Hand-over after the visit to an outside-broadcast hire company

Their crews film football from the touchline and want a low camera that runs beside the players. They need a four-wheeled, radio-controlled camera buggy, worked by one driver and one camera operator. They will take 40 a year.

**Camera**
- Payload up to 6.8 kg on 1/4-20 camera screws; video leaves by 75 ohm plug.
- With the camera level, the lens is 500 to 750 mm above the ground while riding, and the picture is steady on mown turf.
- Pan without end at 150°/s, tilt from 40° down to 80° up, and a level horizon with the buggy leaning 40° either way.

**Driving**
- 50 km/h, and 30 km/h within 3 s on damp grass, with full payload.
- It must turn round in one sweep in a players' tunnel 2.5 m wide.
- When the stop button is pressed at 50 km/h it stands within 35 m. It holds itself on a 1-in-5 ramp with the power off.
- One half, 45 minutes, on a charge. The drive runs from 22.2 V packs, for which they have chargers.
- It drops off a 100 mm kerb with full payload and carries on.
- Rain and wet grass are normal.

**Size**
- At most 950 mm long, and 750 mm wide with the wheels at full lock.
- 50 mm clear under the belly when standing.
- The aim is 26 kg with their small 2 kg camera. Two people carry it up steps, so 35 kg is the limit.
- It must take the turf tyres that they stock: 190 mm across, 126 mm wide, on a 100 mm seat.

**Money and maker**
- Works cost of about 15,000 euros without camera and lens.
- The maker is a small machine shop for camera supports. There is money for one hard moulding tool, and two fitters do all the assembly.

# The design

**What the pitch asks**

I reckon with 34 kg at full payload. Reaching 30 km/h in 3 s takes 34 × 2.78 = 94 N, plus about 33 N of rolling drag on grass. At 50 km/h drag and air together come to about 70 N. A drop of 100 mm, stopped in 28 mm of wheel travel, is 128/28 = 4.6 g for the chassis. The head is sprung separately, so I design for 330 N a wheel, four times its standing share.

Damp grass grips at perhaps 0.4. One driven axle then pushes 67 N, or 85 N with the weight thrown back, and fails. Four driven wheels give 133 N.

Steering comes next. With a wheelbase of 640 and a mean lock of 28°, front steering alone sweeps a circle of about 3.4 m. Steering both axles brings it to about 2.2 m. Both axles then follow the same radius, so a solid shaft can join them without a centre differential. One axle module, turned half round, serves both ends, which halves the drawings and jigs.

**Getting the push to four wheels**

Hub motors would each need 127/4 = 32 N × 0.095 m = 3.0 N m to pull away. A direct motor of 69 mm gives about 1.7 N m continuously and reaches 3 only as a short peak. There would be four larger or geared motors, each with a controller and heavy leads across its steering. The cost aim decides for one 2 kW motor on the floor.

It turns at 17,700 rpm unloaded at 22.2 V, so the reduction must be about 10.6:1. In a single bevel pair with 13 teeth on the pinion, the crown wheel would be 172 mm across and leave 9 mm under the axle. I split it: 20 to 64 teeth in the spur pair, 13 to 43 in the bevels. The crown wheel is then 54 mm, its case ends 35 below the axle, and the floor plate's underside stands 56 above the ground. The motor's 1.0 N m gives 1.0 × 10.58/0.095 = 111 N at the tyres before losses, and its peak of 1.8 N m gives 200 N.

A spring-applied brake of 3.2 N m sits on the centre shaft, beyond the motor's gears. It gives 3.2 × 3.31/0.095 = 111 N without power.

Each axle has one servo, rated at 4 N m with 6 at stall. Scrubbing two loaded tyres on a dry, hard floor (friction 0.8) with a 30 mm arm takes about 4 N m at the kingpins. The crank's lever is 22 and the knuckle's is 32, so the servo needs 2.8 N m straight ahead, and less at lock. A sprung saver gives way before the servo's gears do.

Each lower arm carries a coil-over damper. The spring (2.5 wire, 25 mean diameter, 7 coils) has 3.5 N/mm and is squeezed 25.6 when fitted. Through the levers of 108 and 165 it carries 59 N a wheel, and the collar trims that. The landing puts 330 × 165/108 = 500 N on the damper. Its bolt holds this 15 mm off the tower: 7.5 N m on a 4.96 shoulder is 630 MPa, so the bolt is class 12.9.

**Keeping the lens still**

The picture needs a suspension near 1.2 Hz. A plain spring that soft sags 170 mm under its load, and the wheels have 56 mm of travel. A sprung column would need the same 170 mm below the lens. A motorised lift would cost a drive and its power. I choose a passive parallelogram with links of 230, lying nearly flat, and two springs stretched across its diagonal. Each pulls 5 N/mm × 39 = 195 N; at a link angle of 15° the pair lifts 2 × 195 × tan 15° = 104 N. One degree of swing moves the platform 3.9 mm and changes the lift by only 2.5 N, or 0.65 N/mm. With 10.6 kg on it that makes 1.2 Hz. Tensioners draw the springs back by up to 18 and raise the lift to 153 N for the heavy camera. One hydraulic damper calms the swing, and four rubber mounts take the fine vibration.

The head has three direct-drive axes, because gear play would show in the picture. For pan, 11 kg at a radius of 0.15 m is 0.25 kg m²; reaching 150°/s in half a second takes 1.3 N m, and the motor gives 1.7. Roll uses the same motor. Tilt has 0.95 N m: a payload 5 mm off centre takes 0.33 N m, and speeding it up takes about as much. That holds only for a balanced head, so there are four clamped slides, and brass weights opposite the tilt motor. In the tilt joint, the payload of 67 N loads the front bearing with 67 × 129/37 = 234 N. A slip ring lets pan turn without end; rubber-capped posts stop roll and tilt before their wires wind up.

**Forty a year from a small shop**

At 40 to 160 pieces a year, plates, arms and cases are milled from 6061, and hub carriers, knuckles and cradle from 7075. Deck, doors and bumpers are cut by laser; deck and bumpers are also bent. Trays, hood and the shell of the gimbal base are printed in PA12. The hollow pan arm would be lighter in carbon, but that needs a mould of its own; I mill two aluminium halves, pin them and bond them.

The one hard tool goes to the rim. Turning 160 of them from solid aluminium would start from 2.9 kg each. In PA6 the rim has 0.6° of draft and a 2.3 wall, and two slides form its barrel.

Motors, servos, brake, bearings, tyres, isolator damper, radios and speed controller are bought; the five circuit boards are our own. A gear cutter makes the bevel gears to drawing.

Two packs of 22.2 V and 8 Ah lie either side of the shaft. Each has its own fuse and slides out behind a door with two thumb screws. The main power leads cross the deck through fitted seals. The head has its own two batteries. Four loose wires run through the 11 mm bores of its roll and tilt shafts, so that they twist over their length.

The fitters build each axle complete on the bench and screw it to the floor plate with the centre drive between. Bulkheads, rails and deck close the tub. The isolator, head and camera follow, then the packs, and the wheels last.

**Against the brief**

- Length: met, 844 over the bumpers, and about 890 over the tyres at full lock. Width: met, 676 straight and about 725 at lock.
- Belly: met, 56 standing, if the spring collars are set for the load; left at the light camera's setting, the full payload lowers it by about 8, to 48, a miss. So the collars are to be reset for each camera, and the tyres' squash, left out here, measured. With the suspension fully down about 28 remain.
- Lens height: met, 615 at rest, and about 527 to 705 at the ends of all travel.
- Mass: the 26 kg aim is missed; I estimate 29 kg, to be weighed. The 35 kg limit is met with that camera; with the full payload the estimate is 34, too close to call before the loaded buggy has stood on the scales. I see no cheap way to take 3 kg out, so I ask the hire company: will 29 kg do for the carry up the steps?
- Payload: 6.8 kg needs about 151 of the 153 N of lift. Springs 2% soft would miss that, so stiffer ones or a longer draw must be worked out, then tested.
- Pan 180°/s and endless, tilt -45° to +90°, roll ±45°: met.
- Turning in 2.5 m: met, about 2.2 m.
- 50 km/h: to be tested; the gearing gives 60 km/h unloaded. 30 km/h in 3 s: to be tested, since grip decides.
- Stopping: 3,280 J/111 N = 30 m, to be tested on wet grass. Ramp: met, 65 N against 111 N.
- 45 minutes: to be tested; 355 Wh, with a fifth kept in reserve, allows about 380 W on average.
- Steady picture and rain: to be tested.
- Kerb: to be tested. The screws of the isolator's top buffers hold only if the damper is set to half of critical or more. Driven off slowly, the floor plate strikes the edge: 95 behind the front axle it would hang 85 - 56 = 29 below the kerb's top. Its 1.8 skin must be checked for that, or a skid added.
- Tyres, camera screws, video plug and 22.2 V drive packs: met.
- Cost: not costed; the parts list must be priced against the 15,000 euros. One motor, repeated axles, a passive isolator and a single mould serve it.

Some thin margins stay open. The isolator's pivot bearings are at the limit of their grip and need a tighter seat or retaining compound. The angle sensors get only 20 mT at the weakest angle; if their data sheet asks for more, the magnet must be stronger. The head's supply may rise above its full 26.1 V when both outer motors brake hard; the gimbal board needs a voltage clamp, not in the model yet. The 12.9 shoulder bolts hold the wheels and the head, and plated ones could crack from hydrogen, so they are plain blackened. Those can rust, so the pivots are oiled after every wet match and a pitted bolt is changed. The clamped slides may shift if the buggy lies on its side and is knocked, so their grip is to be calculated and stops added if it falls short. The motor driver's pins are still to be checked against its data sheet.

design.py (build123d, millimetres) builds the pieces and their assembly, and ends with product, the parts list, where each made piece names the folder of its shop programs. Part 1 of 5:

FILE: design.py
"""Radio-controlled camera buggy: four-wheel drive and steering, a sprung parallelogram and a three-axis gimbal."""

import functools
import math
import re

from build123d import *


# Vehicle. The front is toward -y. Both axles are the same module, turned half round.
WHEELBASE, TRACK = 640, 550
TYRE_D, TYRE_W, TYRE_WALL, RIM_D, RIM_W = 190, 126, 2.4, 100, 116
AXLE_Z = TYRE_D / 2
RIM_WALL, RIM_LIP, FLANGE_LEAN, DRAFT, DISC_BEAD, DISC_FINGER = 2.3, 2, 0.3, 0.6, 40, 7
DISC_BARB, DISC_TIP = 0.9, DISC_BEAD - 3.6  # the barb still catches when the nylon rim has swollen in the damp

# Axle module, from the middle of the axle; -y points to its bumper. Pivots are (x, z).
LOW_IN, LOW_OUT, UP_IN, UP_OUT = (45, -23), (210, -23), (45, 43), (200, 36)
DAMPER_TOP, DAMPER_LOW, DAMPER_Y = (114, 85), (165, -23), -21
KING_X, CUP_X = 221, 56  # the two joints of a half-shaft
CASE_LEFT, CASE_RIGHT, CASE_FRONT, CASE_BACK, CASE_LOW, CASE_TOP, CASE_BORE = -24, 20, -36, 34, -35, 33, 58
PLATE_T = 10
TOWER_FACE = CASE_FRONT - PLATE_T
CASE_SCREWS = [(x, z) for x in (-13, 13) for z in (-21, 21)]
COVER_SCREWS = [(y, z) for y in (-27.5, 27.5) for z in (-27.5, 27.5)]
FOOT_SCREWS = [(x, y) for x in (-18.5, 4) for y in (-27, 27)]
BUMPER_FACE, BUMPER_Z, BUMPER_H, BUMPER_T = -102, 9, 32, 4
BUMPER_FLAT, BUMPER_END, BUMPER_BEND, BUMPER_R = 220, 32, 28, 10
POST_X, POST_SCREWS = 45, (BUMPER_Z - 6, BUMPER_Z + 6)
STAY_AT = (52, 59)
HINGE_SEAT = 6.05  # in the tower, with room for all four bolts to find their threads in the pinion plate
ARM_L = LOW_OUT[0] - LOW_IN[0]
LINK_L = math.dist(UP_IN, UP_OUT)

# Wheel damper, down from its top eye
DAMPER_L = math.dist(DAMPER_TOP, DAMPER_LOW)
BUMP, DROOP, BUMP_STOP = 19, 18, 8
CAP_END, PISTON_T, BODY_END, COLLAR_SEAT, EYE_SEAT = 20, 5.5, 70, 25, 23
PISTON_AT = CAP_END + BUMP
ROD_L = 49.5  # between its shoulders
ROD_LEAD, ROD_LEAD_ANGLE = 1, 15  # lead-in for the rod seal, ISO 3601-2
EYE_TOP = DAMPER_L - PISTON_AT - PISTON_T - ROD_L
WHEEL_SPRING = dict(wire=2.5, outer=27.5, active_coils=7, free_length=97, fitted_length=DAMPER_L - COLLAR_SEAT - EYE_SEAT)

# Drive
MOTOR_TEETH, SPUR_TEETH, SPUR_MODULE, SPUR_W, BACKLASH = 20, 64, 1, 10, 0.08
SPUR_HUB, PINION_HUB = 22, 16
PINION_TEETH, CROWN_TEETH, CROWN_MODULE = 13, 43, 1.25
SPIDER_TEETH, SIDE_TEETH = 12, 18
MOTOR_X = SPUR_MODULE * (MOTOR_TEETH + SPUR_TEETH) / 2
MOUNT_Y, MOUNT_T, SPUR_Y, MOTOR_PCD, MOTOR_L = 130, 8, 122, 30, 80
MOUNT_SCREWS = (-8, 30, 68)
BRAKE_Y, BRAKE_D, BRAKE_L, BRAKE_PCD, BRAKE_FEET = -131, 68, 24, 60, (-22, 22)
DISC_SCREW = BRAKE_L + 8
BRAKE_SCREW_Y = BRAKE_Y + MOUNT_T + DISC_SCREW
GEAR_COVER_Y, GEAR_COVER_SCREWS = 100.5, [(-43, 115), (70, 115)]
MOUNT_TOP, FAN_AT, FAN, FAN_PITCH, FAN_PLATE_T, FAN_PLATE_SCREWS = 30, (44, 180), (50, 50, 15), 40, 3, (34, 54)
DIFF_PCD, DIFF_FACE, GEAR_PIN, SHIM_T, SEAT_D, SEAT_AT = 31, 9.6, 8.5, 0.5, 8, 12.45
PINION_END, COUPLING_Y, COUPLING_L, COUPLING_SCREWS, SPIGOT_D = 66, 52, 26, (8, 20), 26
HEAD_BEARING, PINION_BEARING = CASE_BACK - 5, COUPLING_Y - 5
GUARD_SCREWS = [(x, 66) for x in (-17, 17)]
SHAFT_L = WHEELBASE - 2 * (PINION_END + 1)
HUB_BEARINGS, HEX_AF, HEX_PIN, HEX_END, WEB_T = (12, 24), 24, 39, 46, 3.5  # out from the kingpin
HEAD_D, STEM_AF, STEM_END, TUBE_D, TUBE_FROM, SLEEVE_L, BAR_FROM = 14, 6, 33, 10, 14, 34, 36
SOCKET_AF = STEM_AF + 0.1  # a bond line of 0.05 round the drawn bar
HALF_SHAFT_L = KING_X - CUP_X - 2 * BAR_FROM
WEB_Z = KING_X + HEX_END - TRACK / 2

# Steering
SERVO_Z, SERVO_L, SAVER_T, CRANK_Y, CRANK_T, HORN_PITCH = 41, 57, 11, 60, 6, 16
CRANK_BALL, KNUCKLE_BALL = Vector(7.5, 55, 19), Vector(KING_X - 3, 32, 13)  # at this slope of the tie rod, body roll does not steer
ROD_END_L, TIE_STUD, THRUST_T, STEERING = 22, 11.5, 0.5, 42
TIE_L = (KNUCKLE_BALL - CRANK_BALL).length - 2 * ROD_END_L
SERVO_SCREWS = [(x, z) for x in (-21, 55) for z in (-8, 8)]

# Tub
FLOOR_Z, FLOOR_T, TUB_X, TUB_Y, WALL_T, SHEET = AXLE_Z + CASE_LOW, 4, 138, 240, 8, 1.2
FLOOR_SKIN = 1.8
FLOOR_POCKETS = [(-130, -226, -6, -134), (6, -226, 130, -134), (-132, -108, -78, 58), (78, -108, 132, 58), (-32, -120, 72, -22), (-32, -16, 72, 98),
                 (-97, 142, -6, 226), (6, 142, 97, 226), (-132, 76, -38, 107), (78, 76, 132, 107)]
VENTS = [(x, z) for x in range(28, 79, 10) for z in (84, 94, 104)]
WALL_Y = TUB_Y - WALL_T / 2
DECK_Z, DECK_X, DECK_SLOPE, DECK_SKIRT, SHEET_R = 160, 122, 40, 26, 2
RAIL_LOW, RAIL_TOP, RAIL_T = 116, 140, 14
RAIL_Z, RAIL_SCREWS, DOOR_Z = (RAIL_LOW + RAIL_TOP) / 2, (122, 134), (FLOOR_Z + RAIL_LOW) / 2
WALL_SCREWS, DECK_SCREWS = (-115, -45, 45, 115), (-105, -70, 70, 105)
BAR_Y, BAR_L, BAR_SCREWS = 160, 132, (-56, 56)
PACK, PACK_Y, TRAY_FLOOR = (60, 164, 50), -25, 1.5
TRAY_SCREWS = [(x, y) for x in (-20, 20) for y in (-92, 92)]
PACK_X, PACK_PLAY = TUB_X - PACK[0] / 2 - 2, 0.5
FUSE_AT, PACK_FUSE_AT, CONTACTOR_AT, UNIT_SCREWS = (-48, 20), (107, 168), (-53, -62), (-30, 30)
SOCKET_AT, SOCKET_SCREWS = (112, 118), (-17, 17)
CONTROLLER_AT, CONTROLLER_SCREWS = (62, 168), (-41, 41)
SWITCH_AT, STOP_AT, RECEIVER_AT, BOARD_AT = (-40, 150), (-88, 208), (-70, -185), (10, -187)
GROMMETS, GROMMET_D, GROMMET_BORE, SEAL_T = {"motor": (102, 212), "board": (78, -187), "supply": (104, 114)}, 25, 22, 3.5
MAIN_LEAD, PACK_LEAD, BUS_WIRE = 8, 6.5, 1.7  # silicone wire of 16, 10 and 0.5 mm2
SEALED = {"supply": [((4, -3.5), MAIN_LEAD), ((-5, -2.5), PACK_LEAD), ((1, 5.5), PACK_LEAD)],
          "motor": [((-5, -2), PACK_LEAD), ((4, -3.5), PACK_LEAD), ((1, 5.2), PACK_LEAD), ((-5.6, 4.7), 3), ((7, 2.5), 2.5)]}
BOARD, BOARD_SCREWS = (84, 48), [(x, y) for x in (-37, 37) for y in (-19, 19)]
HOOD_Y, HOOD_L, HOOD_H, HOOD_SCREWS = -203, 136, 37, [(x, y) for x in (-100, 100) for y in (-18, 52)]
STANDOFF_H, LINK_NOTCH = 8, 60
STOP_DEPTH, BUTTON_DEPTH, BUTTON_WALL, LUG_X, LUG_L = 20, 10, 5, 5, 5  # behind the panel
CHASSIS_SOCKETS = {"supply": (22, 18), "front servo": (22, -9), "rear servo": (22, -18), "speed controller": (34, 8), "stop button": (22, 8),
                   "contactor coil": (22, 1), "gimbal link": (32, -2), "receiver": (-37, 0), "brake": (-8, -19), "fan": (-20, -19)}

# Isolator. Pivots are (y, z).
CHEEK_X = TUB_X + RAIL_T
ISO_L, ISO_ANGLE, ISO_RANGE, ISO_H = 230, 15, (0, 32), 22
ISO_UP, ISO_LOW, HUB_W = (-210, 238), (-167, 180), 18
UPPER_X, LOWER_X = CHEEK_X - 6, CHEEK_X + 16
CROSS_Y, CROSS_T, CROSS_LOW, CROSS_TOP, CROSS_SCREWS = -226, 8, 200, 248, (211, 229)
NOSE_X, NOSE_Z, NOSE_L, NOSE_SCREWS = 40, 226, 44, (213, 226)
CHEEK_SCREWS = (-200, -162, -124)
STRUT_FRONT, STRUT_X = (-212, 220), CHEEK_X + 35
HORN_EYE, HORN_SCREWS, HORN_T = (201, 28), (180, 204), STRUT_X - LOWER_X - PLATE_T  # along and above the lower link
BUFFER_D, BUFFER_ALONG = 12, 40
CUSHION_Y, CUSHION_D, CUSHION_H, CUSHION_GIVE, CUSHION_SCREWS = -3, 25, 30, 8, (-7, 7)
CUSHION_Z = ISO_LOW[1] - ISO_H / 2 + CUSHION_GIVE - CUSHION_H
PANEL_FROM, PANEL_TO, PANEL_TOP, PANEL_LEG, PANEL_SCREWS = 12, 104, 9, 13, (28, 88)
SPRING_X, SPRING_Z, SPRING_FROM, SPRING_BAR_Y, SPRING_BAR_SCREWS = 105, 234, -210, 78, (-5, 5)
HOOK_EYE, HOOK_IN, HOOK_NOSE = 5.5, 0.8, 6.2
TENSION_SCREW, TENSIONER_D, TENSIONER_L, TENSIONER_TAP = 10, 14, 40, 31.5  # the screw also takes the swinging spring's side pull
LIFT_SPRING = dict(wire=3.5, outer=23, active_coils=40, free_length=176, fitted_length=215)
PAN_Y, PLATFORM_Z, PLATFORM_T, PLATFORM_SCREWS = 15, 266, 8, (12, 42)
BOBBINS, BOBBIN_H = [(x, y) for x in (-48, 48) for y in (-85, 85)], 20
TOP_AF, TOP_T = 244, 12
TOP_Z = PLATFORM_Z + PLATFORM_T + BOBBIN_H + TOP_T

# Gimbal joint, back from the front of its housing
LARGE, SMALL = (69, 42, 75), (50, 32, 56)  # stator outside, stator bore, housing outside
STACK, STACK_AT, FRONT_BEARING, REAR_BEARING, JOINT_L, FLANGE_AT = 25, 12, 9, 40, 52, 6.5
FLANGE_SCREWS = [(x, y) for x in (-18, 18) for y in (-8.5, 8.5)]
SHIELD_PCD, RADIAL_AT, PILOT_D, WIRE_BORE = 45, 46, 20, 11
STOP_R, STOP_CAP, CAP_FROM, CAP_TO, TILT_ENDS = 33, 12, 6, 18, (-50, 95)
ROLL_STOPS = [(-STOP_R, 0), (STOP_R, 0)]  # without power the yoke meets them at 48 degrees, before its cable winds up
LOCK_R, LOCK_DEPTH, LOCK_H, LOCK_SCREWS = 44, 4, 18, (-8, 8)
GROOVE_DEPTH, STATOR_WIRE = 7, 1.2
DRIVER_D, DRIVER_SCREWS, LEAD_AT, PAD_T = 38, [(0, -15), (0, 15)], (-17, 0), 0.5

# Gimbal
BASE_YAW, PAN, TILT = 15, 7, -12
MOUNT_H, MOUNT_PCD, BASE_FLOOR, BASE_H, RING_PCD = 10, 80, 3, 47, 25
BASE_Z = TOP_Z + MOUNT_H + BASE_FLOOR
BASE_PLAN = [(28, -66, 6), (82, -36, 5), (82, -22, 3), (66, -22, 2), (66, 118, 6)]
SHELL_SCREWS = [(x, y) for x in (-56, 56) for y in (-38, 108)]
BATTERY, BATTERY_AT, LATCH_Y, CONTACT_Y = (42, 134, 34), (89, 45, 21), 95, 88
KEY_X, KEY_W, KEY_H = 8, 3, 2
GASKET_T, GASKET_SEAT, SEAL_Z = 1, BASE_H - SHEET - 0.8, 42.5
SHOULDER_CAP = (64, -35, BASE_H)
HATCH, HATCH_LIP, HATCH_SCREWS = (-52, 40, 52, 110), 8, [(x, y) for x in (-47.5, 47.5) for y in (45, 100)]
MAIN_BOARD_Y, SCREEN_Z = 71, 25
GIMBAL_SOCKETS = {"left battery": (22, 17), "right battery": (-22, 17), "pan driver": (-24, -17), "slip ring": (6, -17), "screen": (30, -6),
                  "power button": (-36, -6), "chassis link": (31, 4), "receiver": (-36, 4)}
SIDE_AERIAL, REAR_AERIAL, LINK_EXIT = (-82, -29, 37), (58, 88, BASE_H), (40, 118, 2.1)
TILT_Z = 615
ARM_H = TILT_Z - BASE_Z - JOINT_L - FLANGE_AT
SADDLE_T, SADDLE_SINK, FOOT_H, FOOT_END, ARM_W, ARM_HEAD_T = 8, 3.5, 28, 10, 53, 19
PAN_SLIDE, PAN_SLIDES = 39, (20, 42)  # the foot is clamped where the head balances about the pan axis
SADDLE_X, CLAMP_Y, CLAMP_T, CLAMP_SCREWS = 37, (-24, 12), 6, [(x, y) for x in (-32, 32) for y in (-17, 5)]
LOCK_AT, LOCK_SEAT = (40, 28), 12
YOKE_IN, YOKE_BACK, YOKE_SIDE, YOKE_H, LID_T = -112, -132, -150, 32, 2
ARM_Y = YOKE_BACK - FLANGE_AT - JOINT_L
ARM_BACK, ARM_BEND, ARM_EDGE = ARM_Y - ARM_HEAD_T, 90, 6.5
ARM_WALL, ARM_SIDE, COLLAR_T, ARM_PINS = 2, 4, 8.5, [(-75, 13), (ARM_BACK + 5, ARM_H)]
ARM_PIN_DEPTH, ARM_SLOT = 5.5, (4.5, 3.1)
LID_SCREWS = [(x, YOKE_BACK + 2.5) for x in (-40, -85, -100, -115)] + [(YOKE_SIDE + 3, y) for y in (-95, -72)]
LID_SCREWS += [(x, YOKE_IN - 2.5) for x in (-40, -80, -115)] + [(YOKE_SIDE + 19, y) for y in (-95, -45)]
TONGUE_SCREWS = [(y, z) for y in (-54, -38) for z in (-7.5, 7.5)]
BLANKING_SCREWS = [(x, z) for x in (-107, -92, -77) for z in (-8.5, 8.5)]
CRADLE_X, CRADLE_LOW, BAR_T, BAR_HALF, BAR_FLANGE, CRADLE_R = -70, -62, 8, 25, 18, 26
CRADLE_SCREWS, HEIGHT_SLIDE = [(y, CRADLE_LOW + z) for y in (-19, 19) for z in (-3, 12)], (-30, 4)
TILT_X = CRADLE_X - FLANGE_AT - JOINT_L
WEIGHT_D, WEIGHT_H, BAND_H = 30, 25.5, 22
TILT_STOP = TILT_ENDS[1] + math.degrees(math.asin((BAND_H + STOP_CAP) / 2 / STOP_R))
RIGHT_STACK, LEFT_STACKS, BRACKET_SCREWS = (102, -50), [(-101, 46), (-101, 78)], (54, 70)
CAMERA_X, CAMERA, CAMERA_BACK, CAMERA_SCREWS, SLIDE_SCREWS = 32, (88, 110, 88), -88, (-7, 7), (-24, 24)
CAMERA_PLATE_X, SIDE_SLIDE = 22, 13
SENDER_AT, SENDER, SENDER_SCREWS, SENDER_AERIAL = (44, -14), (88, 54, 18), (-20, 20), (-35, 11)
# Rain cover: y, left, right, height from the seam, x of the ridge, fullness
SEAM_Z, FABRIC = -25, 1
COVER_TOP = [(-98, -36, 70, 58, 18, 4), (-94, -46, 79, 77, 18, 5), (-84, -52, 84, 83, 18, 5), (-62, -56, 85, 84, 17, 5), (-27, -54, 84, 82, 19, 5), (0, -57, 86, 84, 17, 4.6),
             (27, -54, 91, 81, 20, 4.4), (60, -50, 97, 76, 22, 3.6), (95, -50, 101, 80, 24, 3.4), (130, -48, 102, 77, 27, 3.2), (170, -50, 108, 84, 32, 3.4),
             (210, -52, 108, 86, 37, 3.6), (250, -54, 110, 90, 42, 3.8)]
COVER_CHIN = [(*row[:3], depth, ridge, full) for row, (depth, ridge, full) in zip(COVER_TOP[6:], [
    (-57, 4, 3.2), (-53, 10, 2.8), (-54, 18, 2.5), (-57, 28, 2.2), (-63, 39, 1.9), (-66, 49, 1.7), (-70, 56, 1.6)])]
COVER_TAIL = [(*row[:3], depth, 15, 4) for row, depth in zip(COVER_TOP, (-16, -27, -38, -52, -58))]


# Modelling helpers. They work on the part that is being built.

X, Y, Z = Vector(1, 0, 0), Vector(0, 1, 0), Vector(0, 0, 1)
ADD, CUT = Mode.ADD, Mode.SUBTRACT
PITCH = {2.5: 0.45, 3: 0.5, 4: 0.7, 5: 0.8, 6: 1, 8: 1.25, 10: 1.5}
RELIEF, TIGHT, PIN_FIT = 1.5, 0.01, 0.03  # behind a thread; of a bearing in its seat; of a pin that only its fit holds
CLEAR = {2.5: 2.9, 3: 3.4, 4: 4.5, 5: 5.5, 6: 6.6, 10: 11}


def polar(r, angle, about=(0, 0)):
    return about[0] + r * math.cos(math.radians(angle)), about[1] + r * math.sin(math.radians(angle))


def circle_of(count, d, start=0):
    return [polar(d / 2, start + 360 * k / count) for k in range(count)]


def both(half):
    """A symmetric outline from its right half."""
    return [*half, *[(-p[0], *p[1:]) for p in half[::-1]]]


def oblong(u0, v0, u1, v1, r=0):
    return [(u0, v0, r), (u1, v0, r), (u1, v1, r), (u0, v1, r)]


def outline(points, plane=Plane.XY):
    """A sketch through (u, v, corner): a positive corner is a radius, a negative one a chamfer."""
    with BuildSketch(plane) as sketch:
        Polygon(*[p[:2] for p in points], align=None)
        for u, v, corner in (p for p in points if len(p) > 2 and p[2]):
            vertex = sketch.vertices().sort_by_distance((u, v, 0))[0]
            if corner > 0:
                fillet(vertex, corner)
            else:
                chamfer(vertex, -corner)
    return sketch.sketch


def across(axis, at):
    """The sketch plane square to an axis: (y, z) for X, (x, z) for Y, (x, y) for Z."""
    return Plane.YZ.offset(at) if axis.X else Plane.XZ.offset(-at) if axis.Y else Plane.XY.offset(at)


def slab(points, start, end, axis=Z, mode=ADD):
    extrude(outline(points, across(axis, start)), end - start, dir=axis, mode=mode)


def disc(d, start, end, at=(0, 0), axis=Z, mode=ADD):
    with BuildSketch(across(axis, start)) as sketch, Locations(at):
        Circle(d / 2)
    extrude(sketch.sketch, end - start, dir=axis, mode=mode)


def hexagon(af, start, end, mode=ADD, turn=0):
    slab(circle_of(6, af / math.cos(math.pi / 6), turn), start, end, mode=mode)


def turned(points):
    """Revolves the half section (r, z, corner) about Z."""
    revolve(outline(points, Plane.XZ), Axis.Z)


def stud(d, shoulder, length):
    """The half section of a threaded end, from its tip to the relief at its shoulder."""
    tip, relief, core = shoulder + length, shoulder + math.copysign(RELIEF, length), d / 2 - 0.5
    return [(0, tip), (d / 2, tip, -0.5), (d / 2, relief), (core, relief), (core, shoulder)]


def break_edges(part, axis, size):
    """Chamfers the outline of a plate on both faces."""
    faces = part.faces().filter_by(Axis((0, 0, 0), axis)).group_by(Axis((0, 0, 0), axis))
    chamfer([edge for face in faces[0] + faces[-1] for edge in face.outer_wire().edges()], size)


def hole(at, way, d, depth, kind="drill", through=True, mouth=0):
    """A hole from the face at 'at' along 'way': drill, flat (counterbore), ream, bore or tap. mouth: the diameter of its countersink."""
    lead = (mouth - d) / 2 if mouth else 0.3 if kind in ("ream", "bore") else 0
    wall = [(d / 2 + lead, 0), (d / 2, lead)] if lead else [(d / 2, 0)]
    end = [(0, depth + 0.3 * d * (kind == "drill" and not through))]
    if kind == "tap" and not through:
        core, floor = (d - PITCH[d]) / 2, depth + 2 * PITCH[d]
        end = [(core, depth), (core, floor), (0, floor)]
    plane = Plane(at, z_dir=way)
    section = outline([(0, 0), *wall, (d / 2, depth), *end], Plane(at, plane.x_dir, -plane.y_dir))
    revolve(section, Axis(at, way), mode=CUT)


def tapped(at, way, size, depth, through=False):
    hole(at, way, size, depth, "tap", through)


def sunk(at, way, size, depth):
    """Clearance and countersink for an ISO 10642 screw."""
    hole(at, way, CLEAR[size], depth, mouth=2.24 * size)


def counterbored(at, way, size, depth, head):
    hole(at, way, CLEAR[size], depth)
    hole(at, way, {3: 6, 4: 8, 5: 10, 6: 11}[size], head, "flat", False)


def tooth(module, teeth, shift=0.0, backlash=BACKLASH, under=0.0):
    """One flank of an involute tooth as (radius, half angle), from root to tip."""
    pressure = math.radians(20)
    pitch_r = module * teeth / 2
    base, root, tip = pitch_r * math.cos(pressure), pitch_r + module * (shift - 1.25), pitch_r + module * (shift + 1)
    half = (module * (math.pi / 2 + 2 * shift * math.tan(pressure)) - backlash) / (2 * pitch_r) + math.tan(pressure) - pressure
    start = max(base, root)
    radii = [start + (tip - start) * k / 4 for k in range(5)]
    flank = [(r, math.degrees(half - math.tan(math.acos(base / r)) + math.acos(base / r))) for r in radii]
    return [(root - under, flank[0][1]), *flank] if root - under < start else flank


def spur_teeth(teeth):
    flank = tooth(SPUR_MODULE, teeth, under=0.3)
    with BuildSketch() as one:
        with BuildLine():
            for side in (1, -1):
                Spline([polar(r, side * a) for r, a in flank[1:]])
                Polyline((0, 0), *[polar(r, side * a) for r, a in flank[:2]])
            ThreePointArc(polar(*flank[-1]), (flank[-1][0], 0), polar(flank[-1][0], -flank[-1][1]))
        make_face()
    with BuildSketch() as gear:
        Circle(SPUR_MODULE * (teeth / 2 - 1.25))
        with PolarLocations(0, teeth):
            add(one.sketch)
    extrude(gear.sketch, SPUR_W)


def bevel_gear(module, teeth, mate, width, shift, back):
    """A straight bevel gear about Z with its apex at the origin. back: its half section from the heel round to the toe."""
    cone = math.atan2(teeth, mate)
    reach, virtual = module * math.hypot(teeth, mate) / 2, teeth / math.cos(cone)
    heel = Plane((reach * math.sin(cone), 0, reach * math.cos(cone)), (math.cos(cone), 0, -math.sin(cone)), (math.sin(cone), 0, math.cos(cone)))
    flank, toe = tooth(module, virtual, shift, 0.12, 0.3), 1 - width / reach
    points = [heel.from_local_coords(polar(r, a, (-module * virtual / 2, 0))) for r, a in [*flank, *[(r, -a) for r, a in flank[::-1]]]]
    root = heel.from_local_coords((module * (shift - 1.25), 0))
    turned([(root.X * (toe - 0.01), root.Z * (toe - 0.01)), (root.X * 1.01, root.Z * 1.01), *back])
    one = Solid.make_loft([Wire.make_polygon([p * size for p in points]) for size in (1, toe)], ruled=True)
    with PolarLocations(0, teeth):
        add(one)


def ring(outside, bore, length, edge=0):
    with BuildPart() as part:
        turned([(bore / 2, 0), (outside / 2, 0, -edge), (outside / 2, length, -edge), (bore / 2, length)])
    return part.part


def unit_box(size, r=3):
    """The case of a bought unit, standing on z = 0."""
    slab(oblong(-size[0] / 2, -size[1] / 2, size[0] / 2, size[1] / 2, r), 0, size[2])


def folded(half, leg, angle, r, t):
    """The section of a sheet with both edges folded down: outside at v = 0, flat to 'half', then a bend and a straight leg."""
    inner, outer = (radius * math.tan(math.radians(angle / 2)) for radius in (r, r + t))
    top, under = (half + outer, 0), (half + inner, -t)
    return both([(*top, r + t), polar(outer + leg, -angle, top), polar(inner + leg, -angle, under), (*under, r)])


# Axle case, tower and bumper

def make_axle_case():
    with BuildPart() as part:
        slab(oblong(CASE_FRONT, CASE_LOW, CASE_BACK, CASE_TOP, 3), CASE_LEFT, CASE_RIGHT, X)
        hole((CASE_RIGHT, 0, 0), -X, CASE_BORE, 34, "bore", False)
        hole((-14, 0, 0), -X, 24 - TIGHT, 6, "bore", False)  # seat of a 6802
        hole((CASE_LEFT, 0, 0), X, 21, 4)
        hole((0, CASE_BACK, 0), -Y, SPIGOT_D, 9, "bore")
        for y, z in COVER_SCREWS:
            tapped((CASE_RIGHT, y, z), -X, 3, 7)
        for x, z in CASE_SCREWS:
            tapped((x, CASE_FRONT, z), Y, 4, 7.5)
            tapped((x, CASE_BACK, z), -Y, 4, 7.5)
        for x, y in FOOT_SCREWS:
            tapped((x, y, CASE_LOW), Z, 4, 7.5)
    return part.part


def make_case_cover():
    with BuildPart() as part:
        slab(oblong(CASE_FRONT + 0.5, CASE_LOW + 0.5, CASE_BACK - 0.5, CASE_TOP, 3), CASE_RIGHT, -CASE_LEFT, X)
        disc(CASE_BORE - 0.04, 14, CASE_RIGHT, axis=X)
        chamfer(part.faces().sort_by(Axis.X)[0].edges(), 0.5)
        hole((14, 0, 0), X, 24 - TIGHT, 6, "bore", False)  # seat of a 6802
        hole((-CASE_LEFT, 0, 0), -X, 21, 4)
        for y, z in COVER_SCREWS:
            hole((CASE_RIGHT, y, z), X, CLEAR[3], 4)
    return part.part


def make_pinion_plate():
    """Carries the bevel pinion and the inner ends of the four hinge bolts."""
    back = CASE_BACK + PLATE_T
    with BuildPart() as part:
        slab(both([(53, -31, 7), (53, -15, 7), (21, -12, 6), (21, 24, 6), (53, 35, 6), (53, 51, 7), (36, 51, 6), (18, 33, 6)]), CASE_BACK, back, Y)
        disc(SPIGOT_D - 0.04, HEAD_BEARING, CASE_BACK, axis=Y)
        chamfer(part.faces().sort_by(Axis.Y)[0].edges(), 0.5)
        disc(20, back, COUPLING_Y + 2, axis=Y)
        hole((0, HEAD_BEARING, 0), Y, 22 - TIGHT, 7, "bore", False)  # seat of a 608
        hole((0, HEAD_BEARING, 0), Y, 16 - TIGHT, COUPLING_Y - HEAD_BEARING, "bore", False)  # seat of a 688
        hole((0, COUPLING_Y + 2, 0), -Y, 13.5, 2)
        for x, z in CASE_SCREWS:
            sunk((x, back, z), -Y, 4, PLATE_T)
        for x, z in both([LOW_IN, UP_IN]):
            tapped((x, CASE_BACK, z), Y, 5, PLATE_T, True)
    return part.part


def make_tower():
    with BuildPart() as part:
        slab(both([(54, -32, 8), (62, 18, 12), (80, 42, 12), (128, 84, 7), (114, 96, 7), (36, 62, 4), (36, 52, 5)]), TOWER_FACE, CASE_FRONT, Y)
        break_edges(part, Y, 1)
        slab(oblong(-31, -12, 31, 13, 6), TOWER_FACE, CASE_FRONT, Y, CUT)
        slab(oblong(-31, 29, 31, 47, 4), TOWER_FACE, TOWER_FACE + 4, Y, CUT)
        for side in (1, -1):
            pocket = [(side * x, z, 3.5) for x, z in ((35, 22), (60, 22), (77, 45), (111, 75), (102, 86), (59, 67), (56, 34), (35, 34))]
            slab(pocket, CASE_FRONT - 7.5, CASE_FRONT, Y, CUT)
        for x, z in CASE_SCREWS:
            sunk((x, TOWER_FACE, z), Y, 4, PLATE_T)
        for x, z in both([LOW_IN, UP_IN]):
            hole((x, TOWER_FACE, z), Y, HINGE_SEAT, PLATE_T, "ream")
        for x, z in both([DAMPER_TOP]):
            hole((x, TOWER_FACE, z), Y, 5, PLATE_T, "ream")
        for x, z in both([STAY_AT, *[(POST_X, z) for z in POST_SCREWS]]):
            hole((x, TOWER_FACE, z), Y, CLEAR[4], PLATE_T)
    return part.part


def make_axle_stay():
    """Braces the tower against the bulkhead"""
    length = WHEELBASE / 2 - TUB_Y - CASE_FRONT
    with BuildPart() as part:
        turned([(0, 0), (4, 0, -0.4), (4, length, -0.4), (0, length)])
        tapped((0, 0, 0), Z, 4, 11.5)
        tapped((0, 0, length), -Z, 4, 11.5)
    return part.part


def make_bumper():
    with BuildPart() as part:
        slab(folded(BUMPER_FLAT / 2, BUMPER_END, BUMPER_BEND, BUMPER_R, BUMPER_T), -BUMPER_H / 2, BUMPER_H / 2, Y)
        for x, z in both([(POST_X, z) for z in POST_SCREWS]):
            sunk((x, z - BUMPER_Z, 0), -Z, 4, BUMPER_T)
    return part.part


def make_bumper_post():
    length = TOWER_FACE - BUMPER_FACE - BUMPER_T
    with BuildPart() as part:
        slab(oblong(-length, -13, 0, 13), -6, 6, X)
        break_edges(part, X, 1)
        slab(oblong(-length + 17, -8, -17, 8, 5), -6, 6, X, CUT)
        for z in POST_SCREWS:
            tapped((0, 0, z - BUMPER_Z), -Y, 4, 11.5)
            tapped((0, -length, z - BUMPER_Z), Y, 4, 11.5)
    return part.part


# Differential and drive shafts

def make_differential_case():
    with BuildPart() as part:
        turned([(4, -20, -0.3), (7.5, -20, -0.4), (7.5, -15), (8.75, -15), (8.75, -13), (18, -13, -1), (18, DIFF_FACE, -0.4),
                (13, DIFF_FACE, -0.3), (13, -DIFF_FACE - SHIM_T), (4, -DIFF_FACE - SHIM_T)])
        hole((18, 0, 0), -X, SEAT_D, 36, "ream")
        tapped((18, 0, 1 - GEAR_PIN), -X, 5, 5.5, True)  # grease filler, through which the gear pin goes in
        for x, y in circle_of(4, DIFF_PCD, 45):
            tapped((x, y, DIFF_FACE), -Z, 3, 8)
    return part.part


def make_spider_seat():
    """Holds one end of the spider pin, and takes the gear's thrust on its flat face."""
    return ring(SEAT_D + PIN_FIT, 4 - PIN_FIT, 5, 0.3)


def make_crown_wheel():
    """The bevel gears come from a gear cutter, who finishes their seats and holes to these sizes before he hardens them."""
    with BuildPart() as part:
        bevel_gear(CROWN_MODULE, CROWN_TEETH, PINION_TEETH, 7, -0.35,
                   [(26, 13), (8.75, 13), (8.75, 15), (7.5, 15), (7.5, 20, -0.4), (4, 20), (4, DIFF_FACE), (18.02, DIFF_FACE), (18.02, 7.6)])
        for x, y in circle_of(4, DIFF_PCD, 45):
            sunk((x, y, 13), -Z, 3, 13 - DIFF_FACE)
    return part.part


def make_bevel_pinion():
    with BuildPart() as part:
        bevel_gear(CROWN_MODULE, PINION_TEETH, CROWN_TEETH, 7, 0.35,
                   [(5.2, 28.2), (5.2, HEAD_BEARING), (4, HEAD_BEARING), (4, PINION_END, -0.4), (0, PINION_END), (0, 20)])
        slab(oblong(-4, 3.2, 4, 5), PINION_END - 11, PINION_END, mode=CUT)
    return part.part


def make_side_gear():
    with BuildPart() as part:
        bevel_gear(1, SIDE_TEETH, SPIDER_TEETH, 3.5, -0.15, [(7.5, 8.4), (7.5, DIFF_FACE - 0.1), (4, DIFF_FACE - 0.1), (4, 4.8)])
        slab(oblong(-6.2, -1.02, 6.2, 1.02), GEAR_PIN - 1, DIFF_FACE, mode=CUT)
    return part.part


def make_spider_gear():
    with BuildPart() as part:
        bevel_gear(1, SPIDER_TEETH, SIDE_TEETH, 3.5, 0.15, [(3.5, 11), (3.5, 12.4), (2.025, 12.4), (2.025, 6.4)])
    return part.part


def make_drive_cup():
    with BuildPart() as part:
        turned([(0, 5), (3.98, 5, -0.4), (3.98, 20.1), (6, 20.1), (6, CUP_X - 15), (10, CUP_X - 11), (10, CUP_X + 4, -0.5),
                (HEAD_D / 2 + 0.05, CUP_X + 4, -0.6), (HEAD_D / 2 + 0.05, CUP_X - 8.5), (0, CUP_X - 8.5)])
        hole((10, 0, CUP_X), -X, 3.05, 20, "ream", mouth=3.05)
        hole((3.98, 0, GEAR_PIN), -X, 2, 8, "ream", mouth=2)
    return part.part


def make_ball_head():
    r, neck = HEAD_D / 2, 0.565 * SOCKET_AF
    with BuildPart() as part:
        with BuildSketch(Plane.XZ):
            Circle(r)
            add(outline([(0, 0), (neck, 0), (neck, STEM_END, -0.6), (0, STEM_END)]))
            with Locations((0, -6.7)):
                Rectangle(r, 2 * STEM_END, align=Align.MIN, mode=Mode.INTERSECT)
        revolve(axis=Axis.Z)
        for angle in range(30, 360, 60):  # hexagon that slides in the shaft sleeve
            flat = polar(SOCKET_AF / 2 - 0.02, angle)
            slab([polar(3, angle - 90, flat), polar(3, angle, flat), polar(3, angle + 90, flat)], TUBE_FROM - 3, STEM_END, mode=CUT)
        slab(oblong(-1.7, -5.4, 1.7, 5.4, 1.6), -r, r, X, CUT)  # the cross pin swings here
        hole((0, r, 0), -Y, 7, HEAD_D, "ream", mouth=7)
    return part.part


def make_joint_barrel():
    with BuildPart() as part:
        turned([(0, -6), (3.48, -6, -0.4), (3.48, 6, -0.4), (0, 6)])
        hole((3.48, 0, 0), -X, 3 - PIN_FIT, 7, "ream", mouth=3 - PIN_FIT)
    return part.part


def make_half_shaft():
    with BuildPart() as part:
        hexagon(STEM_AF, 0, HALF_SHAFT_L)
    return part.part


def make_shaft_sleeve():
    with BuildPart() as part:
        disc(TUBE_D, 0, SLEEVE_L)
        hexagon(SOCKET_AF, 0, SLEEVE_L, CUT)
    return part.part


def make_stub_axle():
    seat, end = HUB_BEARINGS[0], HEX_END - 1
    with BuildPart() as part:
        turned([(0, 7.5), (HEAD_D / 2 + 0.05, 7.5), (HEAD_D / 2 + 0.05, -4, -0.6), (10, -4, -0.5), (10, seat - 1.5, -0.5), (7.75, seat - 1.5),
                (7.75, seat), (6, seat), (6, end, -0.5), (4, end), (4, end + 18, -0.8), (0, end + 18)])
        hole((10, 0, 0), -X, 3.05, 20, "ream", mouth=3.05)
        hole((6, 0, HEX_PIN), -X, 4, 12, "ream", mouth=4)
    return part.part


def make_coupling():
    with BuildPart() as part:
        turned([(4, 0, -0.3), (5.2, 0), (5.2, 3), (8, 3, -0.5), (8, COUPLING_L, -0.5), (4, COUPLING_L, -0.3)])
        for z in COUPLING_SCREWS:
            tapped((8, 0, z), -X, 4, 5, True)
    return part.part


def make_shaft_guard():
    """Keeps fingers and grass from the coupling."""
    start, end = COUPLING_Y + 2.5, WHEELBASE / 2 - TUB_Y - 0.5
    with BuildPart() as part:
        slab(both([(23, CASE_LOW), (23, CASE_LOW + 4, 1), (11, CASE_LOW + 4, 1.5), (11, 10.3, 10)]), start, end, Y)
        slab(both([(9, CASE_LOW), (9, 9, 8.9)]), start, end, Y, CUT)
        for at in GUARD_SCREWS:
            disc(CLEAR[4], CASE_LOW, CASE_LOW + 4, at, mode=CUT)
        for y in COUPLING_SCREWS:  # for the key
            disc(4, 0, 12, (COUPLING_Y + y, 0), X, CUT)
    return part.part


def make_centre_shaft():
    end_flat = WHEELBASE / 2 - COUPLING_Y - COUPLING_SCREWS[1]
    with BuildPart() as part:
        disc(8, -SHAFT_L / 2, SHAFT_L / 2, axis=X)
        for x in (-end_flat, BRAKE_SCREW_Y, SPUR_Y - SPUR_W - 4, end_flat):
            slab(oblong(x - 7, -5, x + 7, 5), 3.2, 5, mode=CUT)
    return part.part


def spur_gear(teeth, hub, screw, lighten):
    with BuildPart() as part:
        spur_teeth(teeth)
        disc(hub, SPUR_W, SPUR_W + 8)
        disc(8, 0, SPUR_W + 8, mode=CUT)
        chamfer(part.edges().filter_by(GeomType.CIRCLE).filter_by(lambda edge: edge.radius == 4), 0.3)
        tapped((hub / 2, 0, SPUR_W + 4), -X, screw, hub / 2 - 3, True)
        for x, y in circle_of(lighten, 39, 30):
            hole((x, y, 0), Z, 13, SPUR_W)
    return part.part


def make_spur_gear():
    return spur_gear(SPUR_TEETH, SPUR_HUB, 5, 6)


def make_motor_pinion():
    return spur_gear(MOTOR_TEETH, PINION_HUB, 4, 0)


def make_motor_mount():
    with BuildPart() as part:
        slab([(-16, CASE_LOW), (76, CASE_LOW), (76, MOUNT_TOP, 16), (24, MOUNT_TOP, 16), (-16, 10, 10)], 0, MOUNT_T, Y)
        break_edges(part, Y, 0.5)
        hole((0, 0, 0), Y, 16 - TIGHT, 5, "bore", False)  # seat of a 688
        hole((0, MOUNT_T, 0), -Y, 13.5, MOUNT_T - 5)
        hole((MOTOR_X, 0, 0), Y, 18, MOUNT_T, "bore")
        for x, z in circle_of(4, MOTOR_PCD, 45):  # motor face: M4 on a circle of 30
            hole((MOTOR_X + x, 0, z), Y, CLEAR[4], MOUNT_T)
        for x in MOUNT_SCREWS:
            tapped((x, MOUNT_T / 2, CASE_LOW), Z, 4, 7.5)
        for x in FAN_PLATE_SCREWS:
            tapped((x, MOUNT_T / 2, MOUNT_TOP), -Z, 3, 7)
    return part.part


def make_drive_motor():
    with BuildPart() as part:
        fins = [p for z in range(12, MOTOR_L - 12, 8) for p in ((28, z), (26, z), (26, z + 3), (28, z + 3))]
        turned([(4.05, -3), (8.98, -3, -0.4), (8.98, 0), (28, 0, -1), *fins, (28, MOTOR_L, -2), (0, MOTOR_L), (0, MOTOR_L - 3), (4.05, MOTOR_L - 3),
                (4.05, MOTOR_L - 11.9), (13.5, MOTOR_L - 11.9), (13.5, 11.9), (4.05, 11.9)])
        for x, y in circle_of(4, MOTOR_PCD, 45):
            tapped((x, y, 0), Z, 4, 9.5)
    return part.part


def make_drive_rotor():
    end = SPUR_Y - SPUR_W - 9 - MOUNT_Y - MOUNT_T
    with BuildPart() as part:
        turned([(0, end), (4, end, -0.4), (4, 12), (13, 12), (13, MOTOR_L - 12), (4, MOTOR_L - 12), (4, MOTOR_L - 4), (0, MOTOR_L - 4)])
        slab(oblong(3.2, -4, 5, 4), end, end + 16, mode=CUT)
    return part.part


def make_gear_cover():
    """Stands on the floor against the motor mount, and keeps the grease on the spur gears."""
    with BuildPart() as part:
        for wall, mode in ((0, ADD), (1.6, CUT)):
            slab([(wall - 36.5, CASE_LOW), (64 - wall, CASE_LOW), (64 - wall, 20 - wall, 10), (16, 36.5 - wall, 20), (wall - 36.5, 36.5 - wall, 34 - wall)],
                 GEAR_COVER_Y + wall, MOUNT_Y - 0.2 - wall, Y, mode)
        slab(both([(4.7, CASE_LOW), (4.7, 4.7, 4.6)]), GEAR_COVER_Y, MOUNT_Y, Y, CUT)
        slab(oblong(MOTOR_X - 15, CASE_LOW, MOTOR_X + 15, 15), SPUR_Y, MOUNT_Y, Y, CUT)
        for x, y in GEAR_COVER_SCREWS:
            slab(oblong(x - 7, y - 7, x + 7, y + 7), CASE_LOW, CASE_LOW + 4)
            disc(CLEAR[4], CASE_LOW, CASE_LOW + 4, (x, y), mode=CUT)
    return part.part


def fan_screws():
    return circle_of(4, FAN_PITCH * math.sqrt(2), 45)


def make_fan_plate():
    root, half = MOUNT_Y - FAN_AT[1], FAN[0] / 2
    with BuildPart() as part:
        slab(oblong(-half, root, half, half, 4), 0, FAN_PLATE_T)
        disc(FAN[0] - 6, 0, FAN_PLATE_T, mode=CUT)
        for x in FAN_PLATE_SCREWS:
            disc(CLEAR[3], 0, FAN_PLATE_T, (x - FAN_AT[0], root + MOUNT_T / 2), mode=CUT)
        for x, y in fan_screws():
            tapped((x, y, FAN_PLATE_T), -Z, 3, FAN_PLATE_T, True)
    return part.part


def make_motor_fan():
    with BuildPart() as part:
        unit_box(FAN, 4)
        disc(FAN[0] - 3, 0, FAN[2], mode=CUT)
        disc(22, 0, FAN[2] - 1)
        with PolarLocations(FAN[0] / 3, 4):
            Box(15, 3, 2, align=(Align.CENTER, Align.CENTER, Align.MIN))
        for at in fan_screws():
            disc(CLEAR[3], 0, FAN[2], at, mode=CUT)
    return part.part


def make_brake_mount():
    with BuildPart() as part:
        slab(both([(28, CASE_LOW), (33, -12, 8), (6, 36, 5)]), 0, MOUNT_T, Y)
        break_edges(part, Y, 0.5)
        slab(oblong(-16, -29, 16, -14, 5.5), 0, MOUNT_T, Y, CUT)
        hole((0, 0, 0), Y, 16 - TIGHT, 5, "bore", False)  # seat of a 688
        hole((0, MOUNT_T, 0), -Y, 13.5, MOUNT_T - 5)
        for x, z in circle_of(3, BRAKE_PCD, 90):
            tapped((x, 0, z), Y, 4, MOUNT_T, True)
        for x in BRAKE_FEET:
            tapped((x, MOUNT_T / 2, CASE_LOW), Z, 4, 7.5)
    return part.part


def make_brake():
    """Springs clamp its disc unless the coil is fed: 3.2 N m on the centre shaft are 110 N at the tyres."""
    with BuildPart() as part:
        turned([(8.5, 0), (BRAKE_D / 2, 0, -0.5), (BRAKE_D / 2, BRAKE_L, -0.5), (8.5, BRAKE_L), (8.5, 7.1), (27, 7.1), (27, 2.9), (8.5, 2.9)])
        for x, y in circle_of(3, BRAKE_PCD):
            hole((x, y, 0), Z, CLEAR[4], BRAKE_L)
    return part.part


def make_brake_disc():
    with BuildPart() as part:
        turned([(4, 3, -0.3), (26, 3), (26, 7), (8, 7), (8, DISC_SCREW + 4, -0.5), (4, DISC_SCREW + 4, -0.3)])
        tapped((8, 0, DISC_SCREW), -X, 4, 5, True)
    return part.part


# Suspension

def make_lower_arm():
    front, back, eye = CASE_FRONT + 0.1, CASE_BACK - 0.1, DAMPER_LOW[0] - LOW_IN[0]
    tip, fork = ARM_L + 6, ARM_L - 19
    with BuildPart() as part:
        slab([(-7, front, 2), (14, front, 8), (eye - 18, -32, 8), (eye + 12, -32, 8), (fork + 4, -28, 8), (tip, -28, 2), (tip, -12, 2), (fork, -12, 3.5),
              (fork, 12, 3.5), (tip, 12, 2), (tip, 22, 2), (fork - 6, 22, 8), (14, back, 8), (-7, back, 2), (-7, 21, 2), (12, 21, 6), (12, -23, 6), (-7, -23, 2)], -6, 6)
        break_edges(part, Z, 1)
        slab(oblong(eye - 18, DAMPER_Y - 5, eye + 13, DAMPER_Y + 5, 3.2), -6, 6, mode=CUT)
        slab([(19, -29, 4), (108, -26, 4), (19, 20, 4)], -6, 6, mode=CUT)
        slab([(17, 28, 4), (90, -10, 6), (eye + 18, -10, 4), (eye + 18, 15, 4)], -6, 6, mode=CUT)
        hole((0, front, 0), Y, 6, back - front, "ream")
        hole((ARM_L, -28, 0), Y, 5, 16, "ream")
        tapped((ARM_L, 22, 0), -Y, 4, 10, True)
        hole((eye, -32, 0), Y, 5, 6, "ream")
        tapped((eye, DAMPER_Y + 5, 0), Y, 4, 6, True)
    return part.part

def make_upper_arm():
    front, back, tip, fork = CASE_FRONT + 0.1, CASE_BACK - 0.1, LINK_L + 5, LINK_L - 13
    with BuildPart() as part:
        slab([(-6, front, 2), (9, front, 5), (52, -5, 20), (fork - 14, -5, 8), (fork - 4, -8, 8), (tip, -8, 1.9), (tip, -4, 1.9), (fork, -4, 3.2),
              (fork, 4, 3.2), (tip, 4, 1.9), (tip, 12, 3), (fork - 4, 12, 12), (fork - 44, 6, 12), (52, 6, 20), (9, back, 5), (-6, back, 2),
              (-6, 24, 2), (7, 24, 4), (42, 0, 4), (7, -26, 4), (-6, -26, 2)], -5, 5)
        break_edges(part, Z, 1)
        hole((0, front, 0), Y, 6, back - front, "ream")
        hole((LINK_L, -8, 0), Y, 5, 4, "ream")
        tapped((LINK_L, 12, 0), -Y, 4, 8, True)
    return part.part


def make_hub_carrier():
    low, up, jaw = LOW_OUT[0] - KING_X, UP_OUT[0] - KING_X, 17.1 + THRUST_T
    with BuildPart() as part:
        slab([(-23, -20, 4), (low - 3, -29, 4), (low + 5, -29, 3), (low + 5.5, -23.1, 3.2), (7, -23.1, 1), (7, -jaw, 1), (-15, -jaw, 3.2), (-15, jaw, 3.2),
              (7, jaw, 1), (7, 23.1, 1), (up + 6, 23.1, 3.2), (up + 5.5, UP_OUT[1] + 5.5, 5), (up - 5.5, UP_OUT[1] + 5.5, 5), (up - 5.5, 26, 4), (-23, 18, 6)], -11.9, 11.9, Y)
        for side in (1, -1):
            slab(oblong(-30, 26, -10, 45), *sorted((side * 3.9, side * 12)), Y, CUT)
        slab(oblong(-7.5, -11.5, 7.5, 11.5, 5), -24, -14, X, CUT)  # the half-shaft passes here
        hole((low, -11.9, LOW_OUT[1]), Y, 5, 23.8, "ream")
        hole((up, -3.9, UP_OUT[1]), Y, 5, 7.8, "ream")
        hole((0, 0, 23.1), -Z, 6, 46.2, "ream")
    return part.part


def make_knuckle():
    """Left and right are the same piece, turned over"""
    ball = (KNUCKLE_BALL.X - KING_X, KNUCKLE_BALL.Y)
    end, post = HUB_BEARINGS[1] + 9, KNUCKLE_BALL.Z - 5
    with BuildPart() as part:
        slab([(-7, -7, 5), (9, -15, 3), (end, -15), (end, 15), (9, 15, 3), (-7, 7, 5)], -17, 17)
        slab(oblong(-8, -16, 9, 16), -11, 11, mode=CUT)
        slab([(9, 13), (24, 13), (24, 15), (20, 15, 3.2), (20, 22, 4), (ball[0] + 5, ball[1] + 6, 5), (ball[0] - 6, ball[1] + 6, 5), (ball[0] - 6, ball[1] - 5, 5), (9, 19, 4)], -4, 4)
        disc(8, -post, post, ball)
        hole((end, 0, 0), -X, 24 - TIGHT, end - HUB_BEARINGS[0], "bore", False)  # seat of two 6901
        hole((9, 0, 0), X, 21.5, HUB_BEARINGS[0] - 9)
        hole((end - 1.7, 0, 0), -X, 25.2, 1.3, "groove")  # DIN 472, 24 x 1.2
        for side in (1, -1):
            tapped((0, 0, side * 17), -side * Z, 4, 6, True)
        tapped((*ball, post), -Z, 4, 2 * post, True)
    return part.part


def make_kingpin_bush():
    return ring(5.96, 4.1, 6.3, 0.3)


def make_hub_spacer():
    return ring(15.5, 12.1, HUB_BEARINGS[1] - HUB_BEARINGS[0] - 6, 0.3)


def make_pinion_spacer():
    return ring(10.4, 8.1, PINION_BEARING - HEAD_BEARING - 7, 0.2)


def make_damper_spacer():
    return ring(9, 5.1, 10, 0.4)


def eye_flats(low, top):
    for side in (1, -1):
        slab(oblong(-8, side * 4.9, 8, side * 8), low, top, mode=CUT)
    hole((0, -4.9, 0), Y, 5, 9.8, "ream")


def make_damper_cap():
    with BuildPart() as part:
        turned([(0, -CAP_END), (8, -CAP_END, -0.7), (8, -15), (7.2, -15), (7.2, -13), (11, -13), (11, -7, -2), (6, -7), (6, 6, -2), (0, 6)])
        eye_flats(-6, 6)
    return part.part


def make_damper_body():
    """Filled with silicone oil, under 2 ml of air that gives way to the rod."""
    floor = PISTON_AT + PISTON_T + DROOP
    with BuildPart() as part:
        turned([(2.525, -BODY_END + 5), (3.75, -BODY_END + 5), (3.75, -BODY_END), (9, -BODY_END, -1.5), (9, -36), (10, -35), (10, -13, -0.6), (8.4, -13, -0.2),
                (8.4, -15.1), (8, -15.1), (8, -CAP_END - 1), (7.5, -CAP_END - 1), (7.5, -CAP_END - 3), (7, -CAP_END - 3.5), (7, -floor), (2.525, -floor)])
    return part.part


def make_spring_collar():
    return ring(28, 20, 4, 0.5)


def make_rod_guide():
    return ring(7.53, 5.05, 3, 0.3)


def make_damper_rod():
    """Its lower end goes through the oiled seal on a cone, whose edges are polished round."""
    nose = 2.5 - ROD_LEAD * math.tan(math.radians(ROD_LEAD_ANGLE))
    with BuildPart() as part:
        turned([*stud(4, 0, -7), (nose, 0), (2.5, ROD_LEAD), (2.5, ROD_L), *stud(4, ROD_L, PISTON_T)[::-1]])
    return part.part


def make_damper_piston():
    with BuildPart() as part:
        turned([(2, 0), (6.96, 0, -0.3), (6.96, PISTON_T, -0.3), (2, PISTON_T)])
        for x, y in circle_of(4, 9.5):
            hole((x, y, PISTON_T), -Z, 1.5, PISTON_T)  # oil ports
    return part.part


def make_damper_eye():
    with BuildPart() as part:
        turned([(0, -6), (6, -6, -2), (6, EYE_SEAT - 2), (13.75, EYE_SEAT - 2, -0.5), (13.75, EYE_SEAT), (11, EYE_SEAT), (11, EYE_TOP, -0.5), (0, EYE_TOP)])
        tapped((0, 0, EYE_TOP), -Z, 4, 8.5)
        eye_flats(-6, 16)
    return part.part


def coil(spring):
    return ring(spring["outer"], spring["outer"] - 2 * spring["wire"], spring["fitted_length"])


def make_wheel_spring():
    return coil(WHEEL_SPRING)


# Wheel, about Z with +z outward

def make_wheel_hexagon():
    start = HUB_BEARINGS[1] + 6
    with BuildPart() as part:
        hexagon(HEX_AF, start + 4, HEX_END, turn=30)  # 24 mm wheel hexagon
        disc(15.5, start, start + 4)
        hole((0, 0, start), Z, 12, HEX_END - start, "ream")
        hole((HEX_AF / 2, 0, HEX_PIN), -X, 4.1, HEX_AF)
    return part.part


def on_rim(z, out=0.0, corner=0):
    """A point so far outside the rim's barrel."""
    return RIM_D / 2 + out, z, corner


def in_rim(z, out=0.0, corner=0):
    """A point so far outside the rim's bore, which is drafted both ways from the web."""
    return on_rim(z, out - RIM_WALL + math.tan(math.radians(DRAFT)) * (abs(z - WEB_Z) - DISC_BEAD + WEB_Z), corner)


def make_rim():
    """Both beads sit on the same diameter, each against a flange. The disc's groove has a ramp on both sides, and strips off the core."""
    half, end, web = RIM_W / 2, RIM_W / 2 + 2.5, WEB_Z + WEB_T
    groove = [in_rim(DISC_BEAD - z, out) for z, out in ((0, 0), (DISC_BARB, DISC_BARB), (DISC_BARB + 0.7, DISC_BARB), (3.1, 0))]
    with BuildPart() as part:
        turned([(4.2, WEB_Z), in_rim(WEB_Z, 0, 1.5), in_rim(-end), on_rim(-end, RIM_LIP, -1.2), on_rim(-half - FLANGE_LEAN, RIM_LIP), on_rim(-half),
                on_rim(half), on_rim(half + FLANGE_LEAN, 3), on_rim(end, 3, -0.6), in_rim(end, 0, -1), *groove, in_rim(web, 0, 1.5), (4.2, web)])
        rib = loft([outline([(-1.1, web - 1), (1.1, web - 1), (0.7, web + h), (-0.7, web + h)], across(X, x)) for x, h in ((12, 3), (RIM_D / 2 - 2, 22))], mode=Mode.PRIVATE)
        with PolarLocations(0, 6):
            add(rib)
        for af, taper, mode in ((HEX_AF + 6.5, DRAFT, ADD), (HEX_AF + 0.1, -DRAFT, CUT)):  # socket for the 24 mm wheel hexagon
            extrude(outline(circle_of(6, af / math.cos(math.pi / 6), 30), Plane((0, 0, WEB_Z), X, -Z)), 11, taper=taper, mode=mode)
    return part.part


def make_wheel_disc():
    """A plain dish that keeps turf out of the rim. Six slim fingers snap into its groove; their barbs slope both ways, so that it pulls out by its notch."""
    r = RIM_D / 2 - RIM_WALL - 0.1
    with BuildPart() as part:
        turned([(0, 46), (22, 46, 110), (r - 1.4, 52.4, 0.6), (r - 1.3, DISC_TIP), (r - 0.3, DISC_TIP), (r + DISC_BARB, DISC_BEAD - DISC_BARB - 0.5),
                (r + DISC_BARB, DISC_BEAD - DISC_BARB), (r, DISC_BEAD), (r - 0.15, 55, 1.2), (22, 48, 108), (0, 48)])
        for angle in range(0, 360, 60):
            edges = (angle - 30 + DISC_FINGER / 2, angle, angle + 30 - DISC_FINGER / 2)
            slab([*[polar(r - 1.8, a) for a in edges], *[polar(r + 4, a) for a in edges[::-1]]], DISC_TIP - 1, 51, mode=CUT)
        slab(oblong(r - 5, -7, r + 4, 7, 3), 46, 56, mode=CUT)
    return part.part


def tyre_section(inset):
    """From the outer bead over the tread to the inner bead."""
    r, half = TYRE_D / 2 - inset, TYRE_W / 2 - inset
    side = [(RIM_D / 2 + 3.4, RIM_W / 2 - inset, 0), (65, half + 0.8, 30 - inset), (r - 3.5, half - 1.5, 19 - inset)]
    return [*side, (r + 1.2, 0, 400), *[(u, -v, c) for u, v, c in side[::-1]]]


def make_tyre():
    half = RIM_W / 2
    bead = [(half - TYRE_WALL, TYRE_WALL), (half - 8, TYRE_WALL), (half - 8, 0), (half, 0)]
    with BuildPart() as part:
        turned([*[on_rim(*p) for p in bead], *tyre_section(0), *[on_rim(-z, out) for z, out in bead[::-1]], *tyre_section(TYRE_WALL)[::-1]])
    return part.part


def make_tyre_foam():
    half, inset = RIM_W / 2, TYRE_WALL + 0.2
    bead = [(half - 8.2, 0), (half - 8.2, inset), (half - inset, inset)]
    with BuildPart() as part:
        turned([*[on_rim(*p) for p in bead], *tyre_section(inset), *[on_rim(-z, out) for z, out in bead[::-1]]])
    return part.part


# Steering

def make_steering_crank():
    drop = CRANK_BALL.Z - SERVO_Z
    with BuildPart() as part:
        slab(both([(CRANK_BALL.X + 5, drop - 5, 4.5), (13, 7, 6)]), 0, CRANK_T, Y)
        break_edges(part, Y, 0.5)
        hole((0, 0, 0), Y, 6, CRANK_T, "ream")
        for side in (1, -1):
            hole((side * HORN_PITCH / 2, 0, 0), Y, CLEAR[3], CRANK_T)
            tapped((side * CRANK_BALL.X, 0, drop), Y, 4, CRANK_T, True)
    return part.part


def make_tie_rod():
    with BuildPart() as part:
        turned([*stud(5, 0, -TIE_STUD), (3, 0), (3, TIE_L), *stud(5, TIE_L, TIE_STUD)[::-1]])
        hole((3, 0, TIE_L / 2), -X, 2, 6)  # for a tommy bar; half turns of a rod end set the toe
    return part.part


def make_rod_end():
    with BuildPart() as part:
        disc(13.5, -2.25, 2.25)
        slab(oblong(4, -3, 12, 3), -2.25, 2.25)
        disc(8, 9, ROD_END_L, axis=X)
        Sphere(5.04, mode=CUT)
        hole((ROD_END_L, 0, 0), -X, 5, TIE_STUD + 1.3)
    return part.part


def make_rod_ball():
    with BuildPart() as part:
        Sphere(5)
        disc(6.2, -5, 5)
        disc(4.1, -5, 5, mode=CUT)
    return part.part


def make_servo():
    ears = WHEELBASE / 2 - TUB_Y - CRANK_Y - CRANK_T
    with BuildPart() as part:
        slab(oblong(-16, -14, 50, 14, 4), SAVER_T, SAVER_T + SERVO_L, Y)
        slab(oblong(-25, -13, 59, 13, 3), ears - 3, ears, Y)
        disc(8.06, SAVER_T, SAVER_T + 11, axis=Y, mode=CUT)
        for x, z in SERVO_SCREWS:
            hole((x, ears - 3, z), Y, CLEAR[3], 3)
    return part.part


def servo_spline(mode):
    slab(circle_of(6, 7.8), 3, SAVER_T - 0.2, Y, mode)


def make_servo_horn():
    with BuildPart() as part:
        disc(8, SAVER_T - 0.2, SAVER_T + 10.9, axis=Y)
        servo_spline(ADD)
        tapped((0, 3, 0), Y, 3, 8)
    return part.part


def make_servo_saver():
    """A sprung cam inside gives way when a tyre is knocked, before the servo's gears do."""
    with BuildPart() as part:
        disc(26, 0, SAVER_T - 0.2, axis=Y)
        disc(5.96, -3, 0, axis=Y)
        servo_spline(CUT)
        hole((0, -3, 0), Y, CLEAR[3], 6)
        for side in (1, -1):
            tapped((side * HORN_PITCH / 2, 0, 0), Y, 3, 6)
    return part.part


# Tub

def floor_screws():
    ends = [*[(x, y - WHEELBASE / 2) for x, y in FOOT_SCREWS], *[(x, -WALL_Y) for x in WALL_SCREWS]]
    return [*ends, *[(-x, -y) for x, y in ends], *[(x, MOUNT_Y + MOUNT_T / 2) for x in MOUNT_SCREWS], *[(x, BRAKE_Y + MOUNT_T / 2) for x in BRAKE_FEET]]


def floor_threads():
    trays = both([(PACK_X + x, PACK_Y + y) for x, y in TRAY_SCREWS])
    sockets = both([(SOCKET_AT[0] + step, SOCKET_AT[1]) for step in SOCKET_SCREWS])
    return [*trays, *sockets, *GEAR_COVER_SCREWS, *[(x, y + step) for x, y in (FUSE_AT, CONTACTOR_AT, *both([PACK_FUSE_AT])) for step in UNIT_SCREWS]]


def deck_standoffs():
    return [*[(BOARD_AT[0] + x, BOARD_AT[1] + y) for x, y in BOARD_SCREWS], *[(x, HOOD_Y + y) for x, y in HOOD_SCREWS],
            *[(CONTROLLER_AT[0] + x, CONTROLLER_AT[1]) for x in CONTROLLER_SCREWS]]
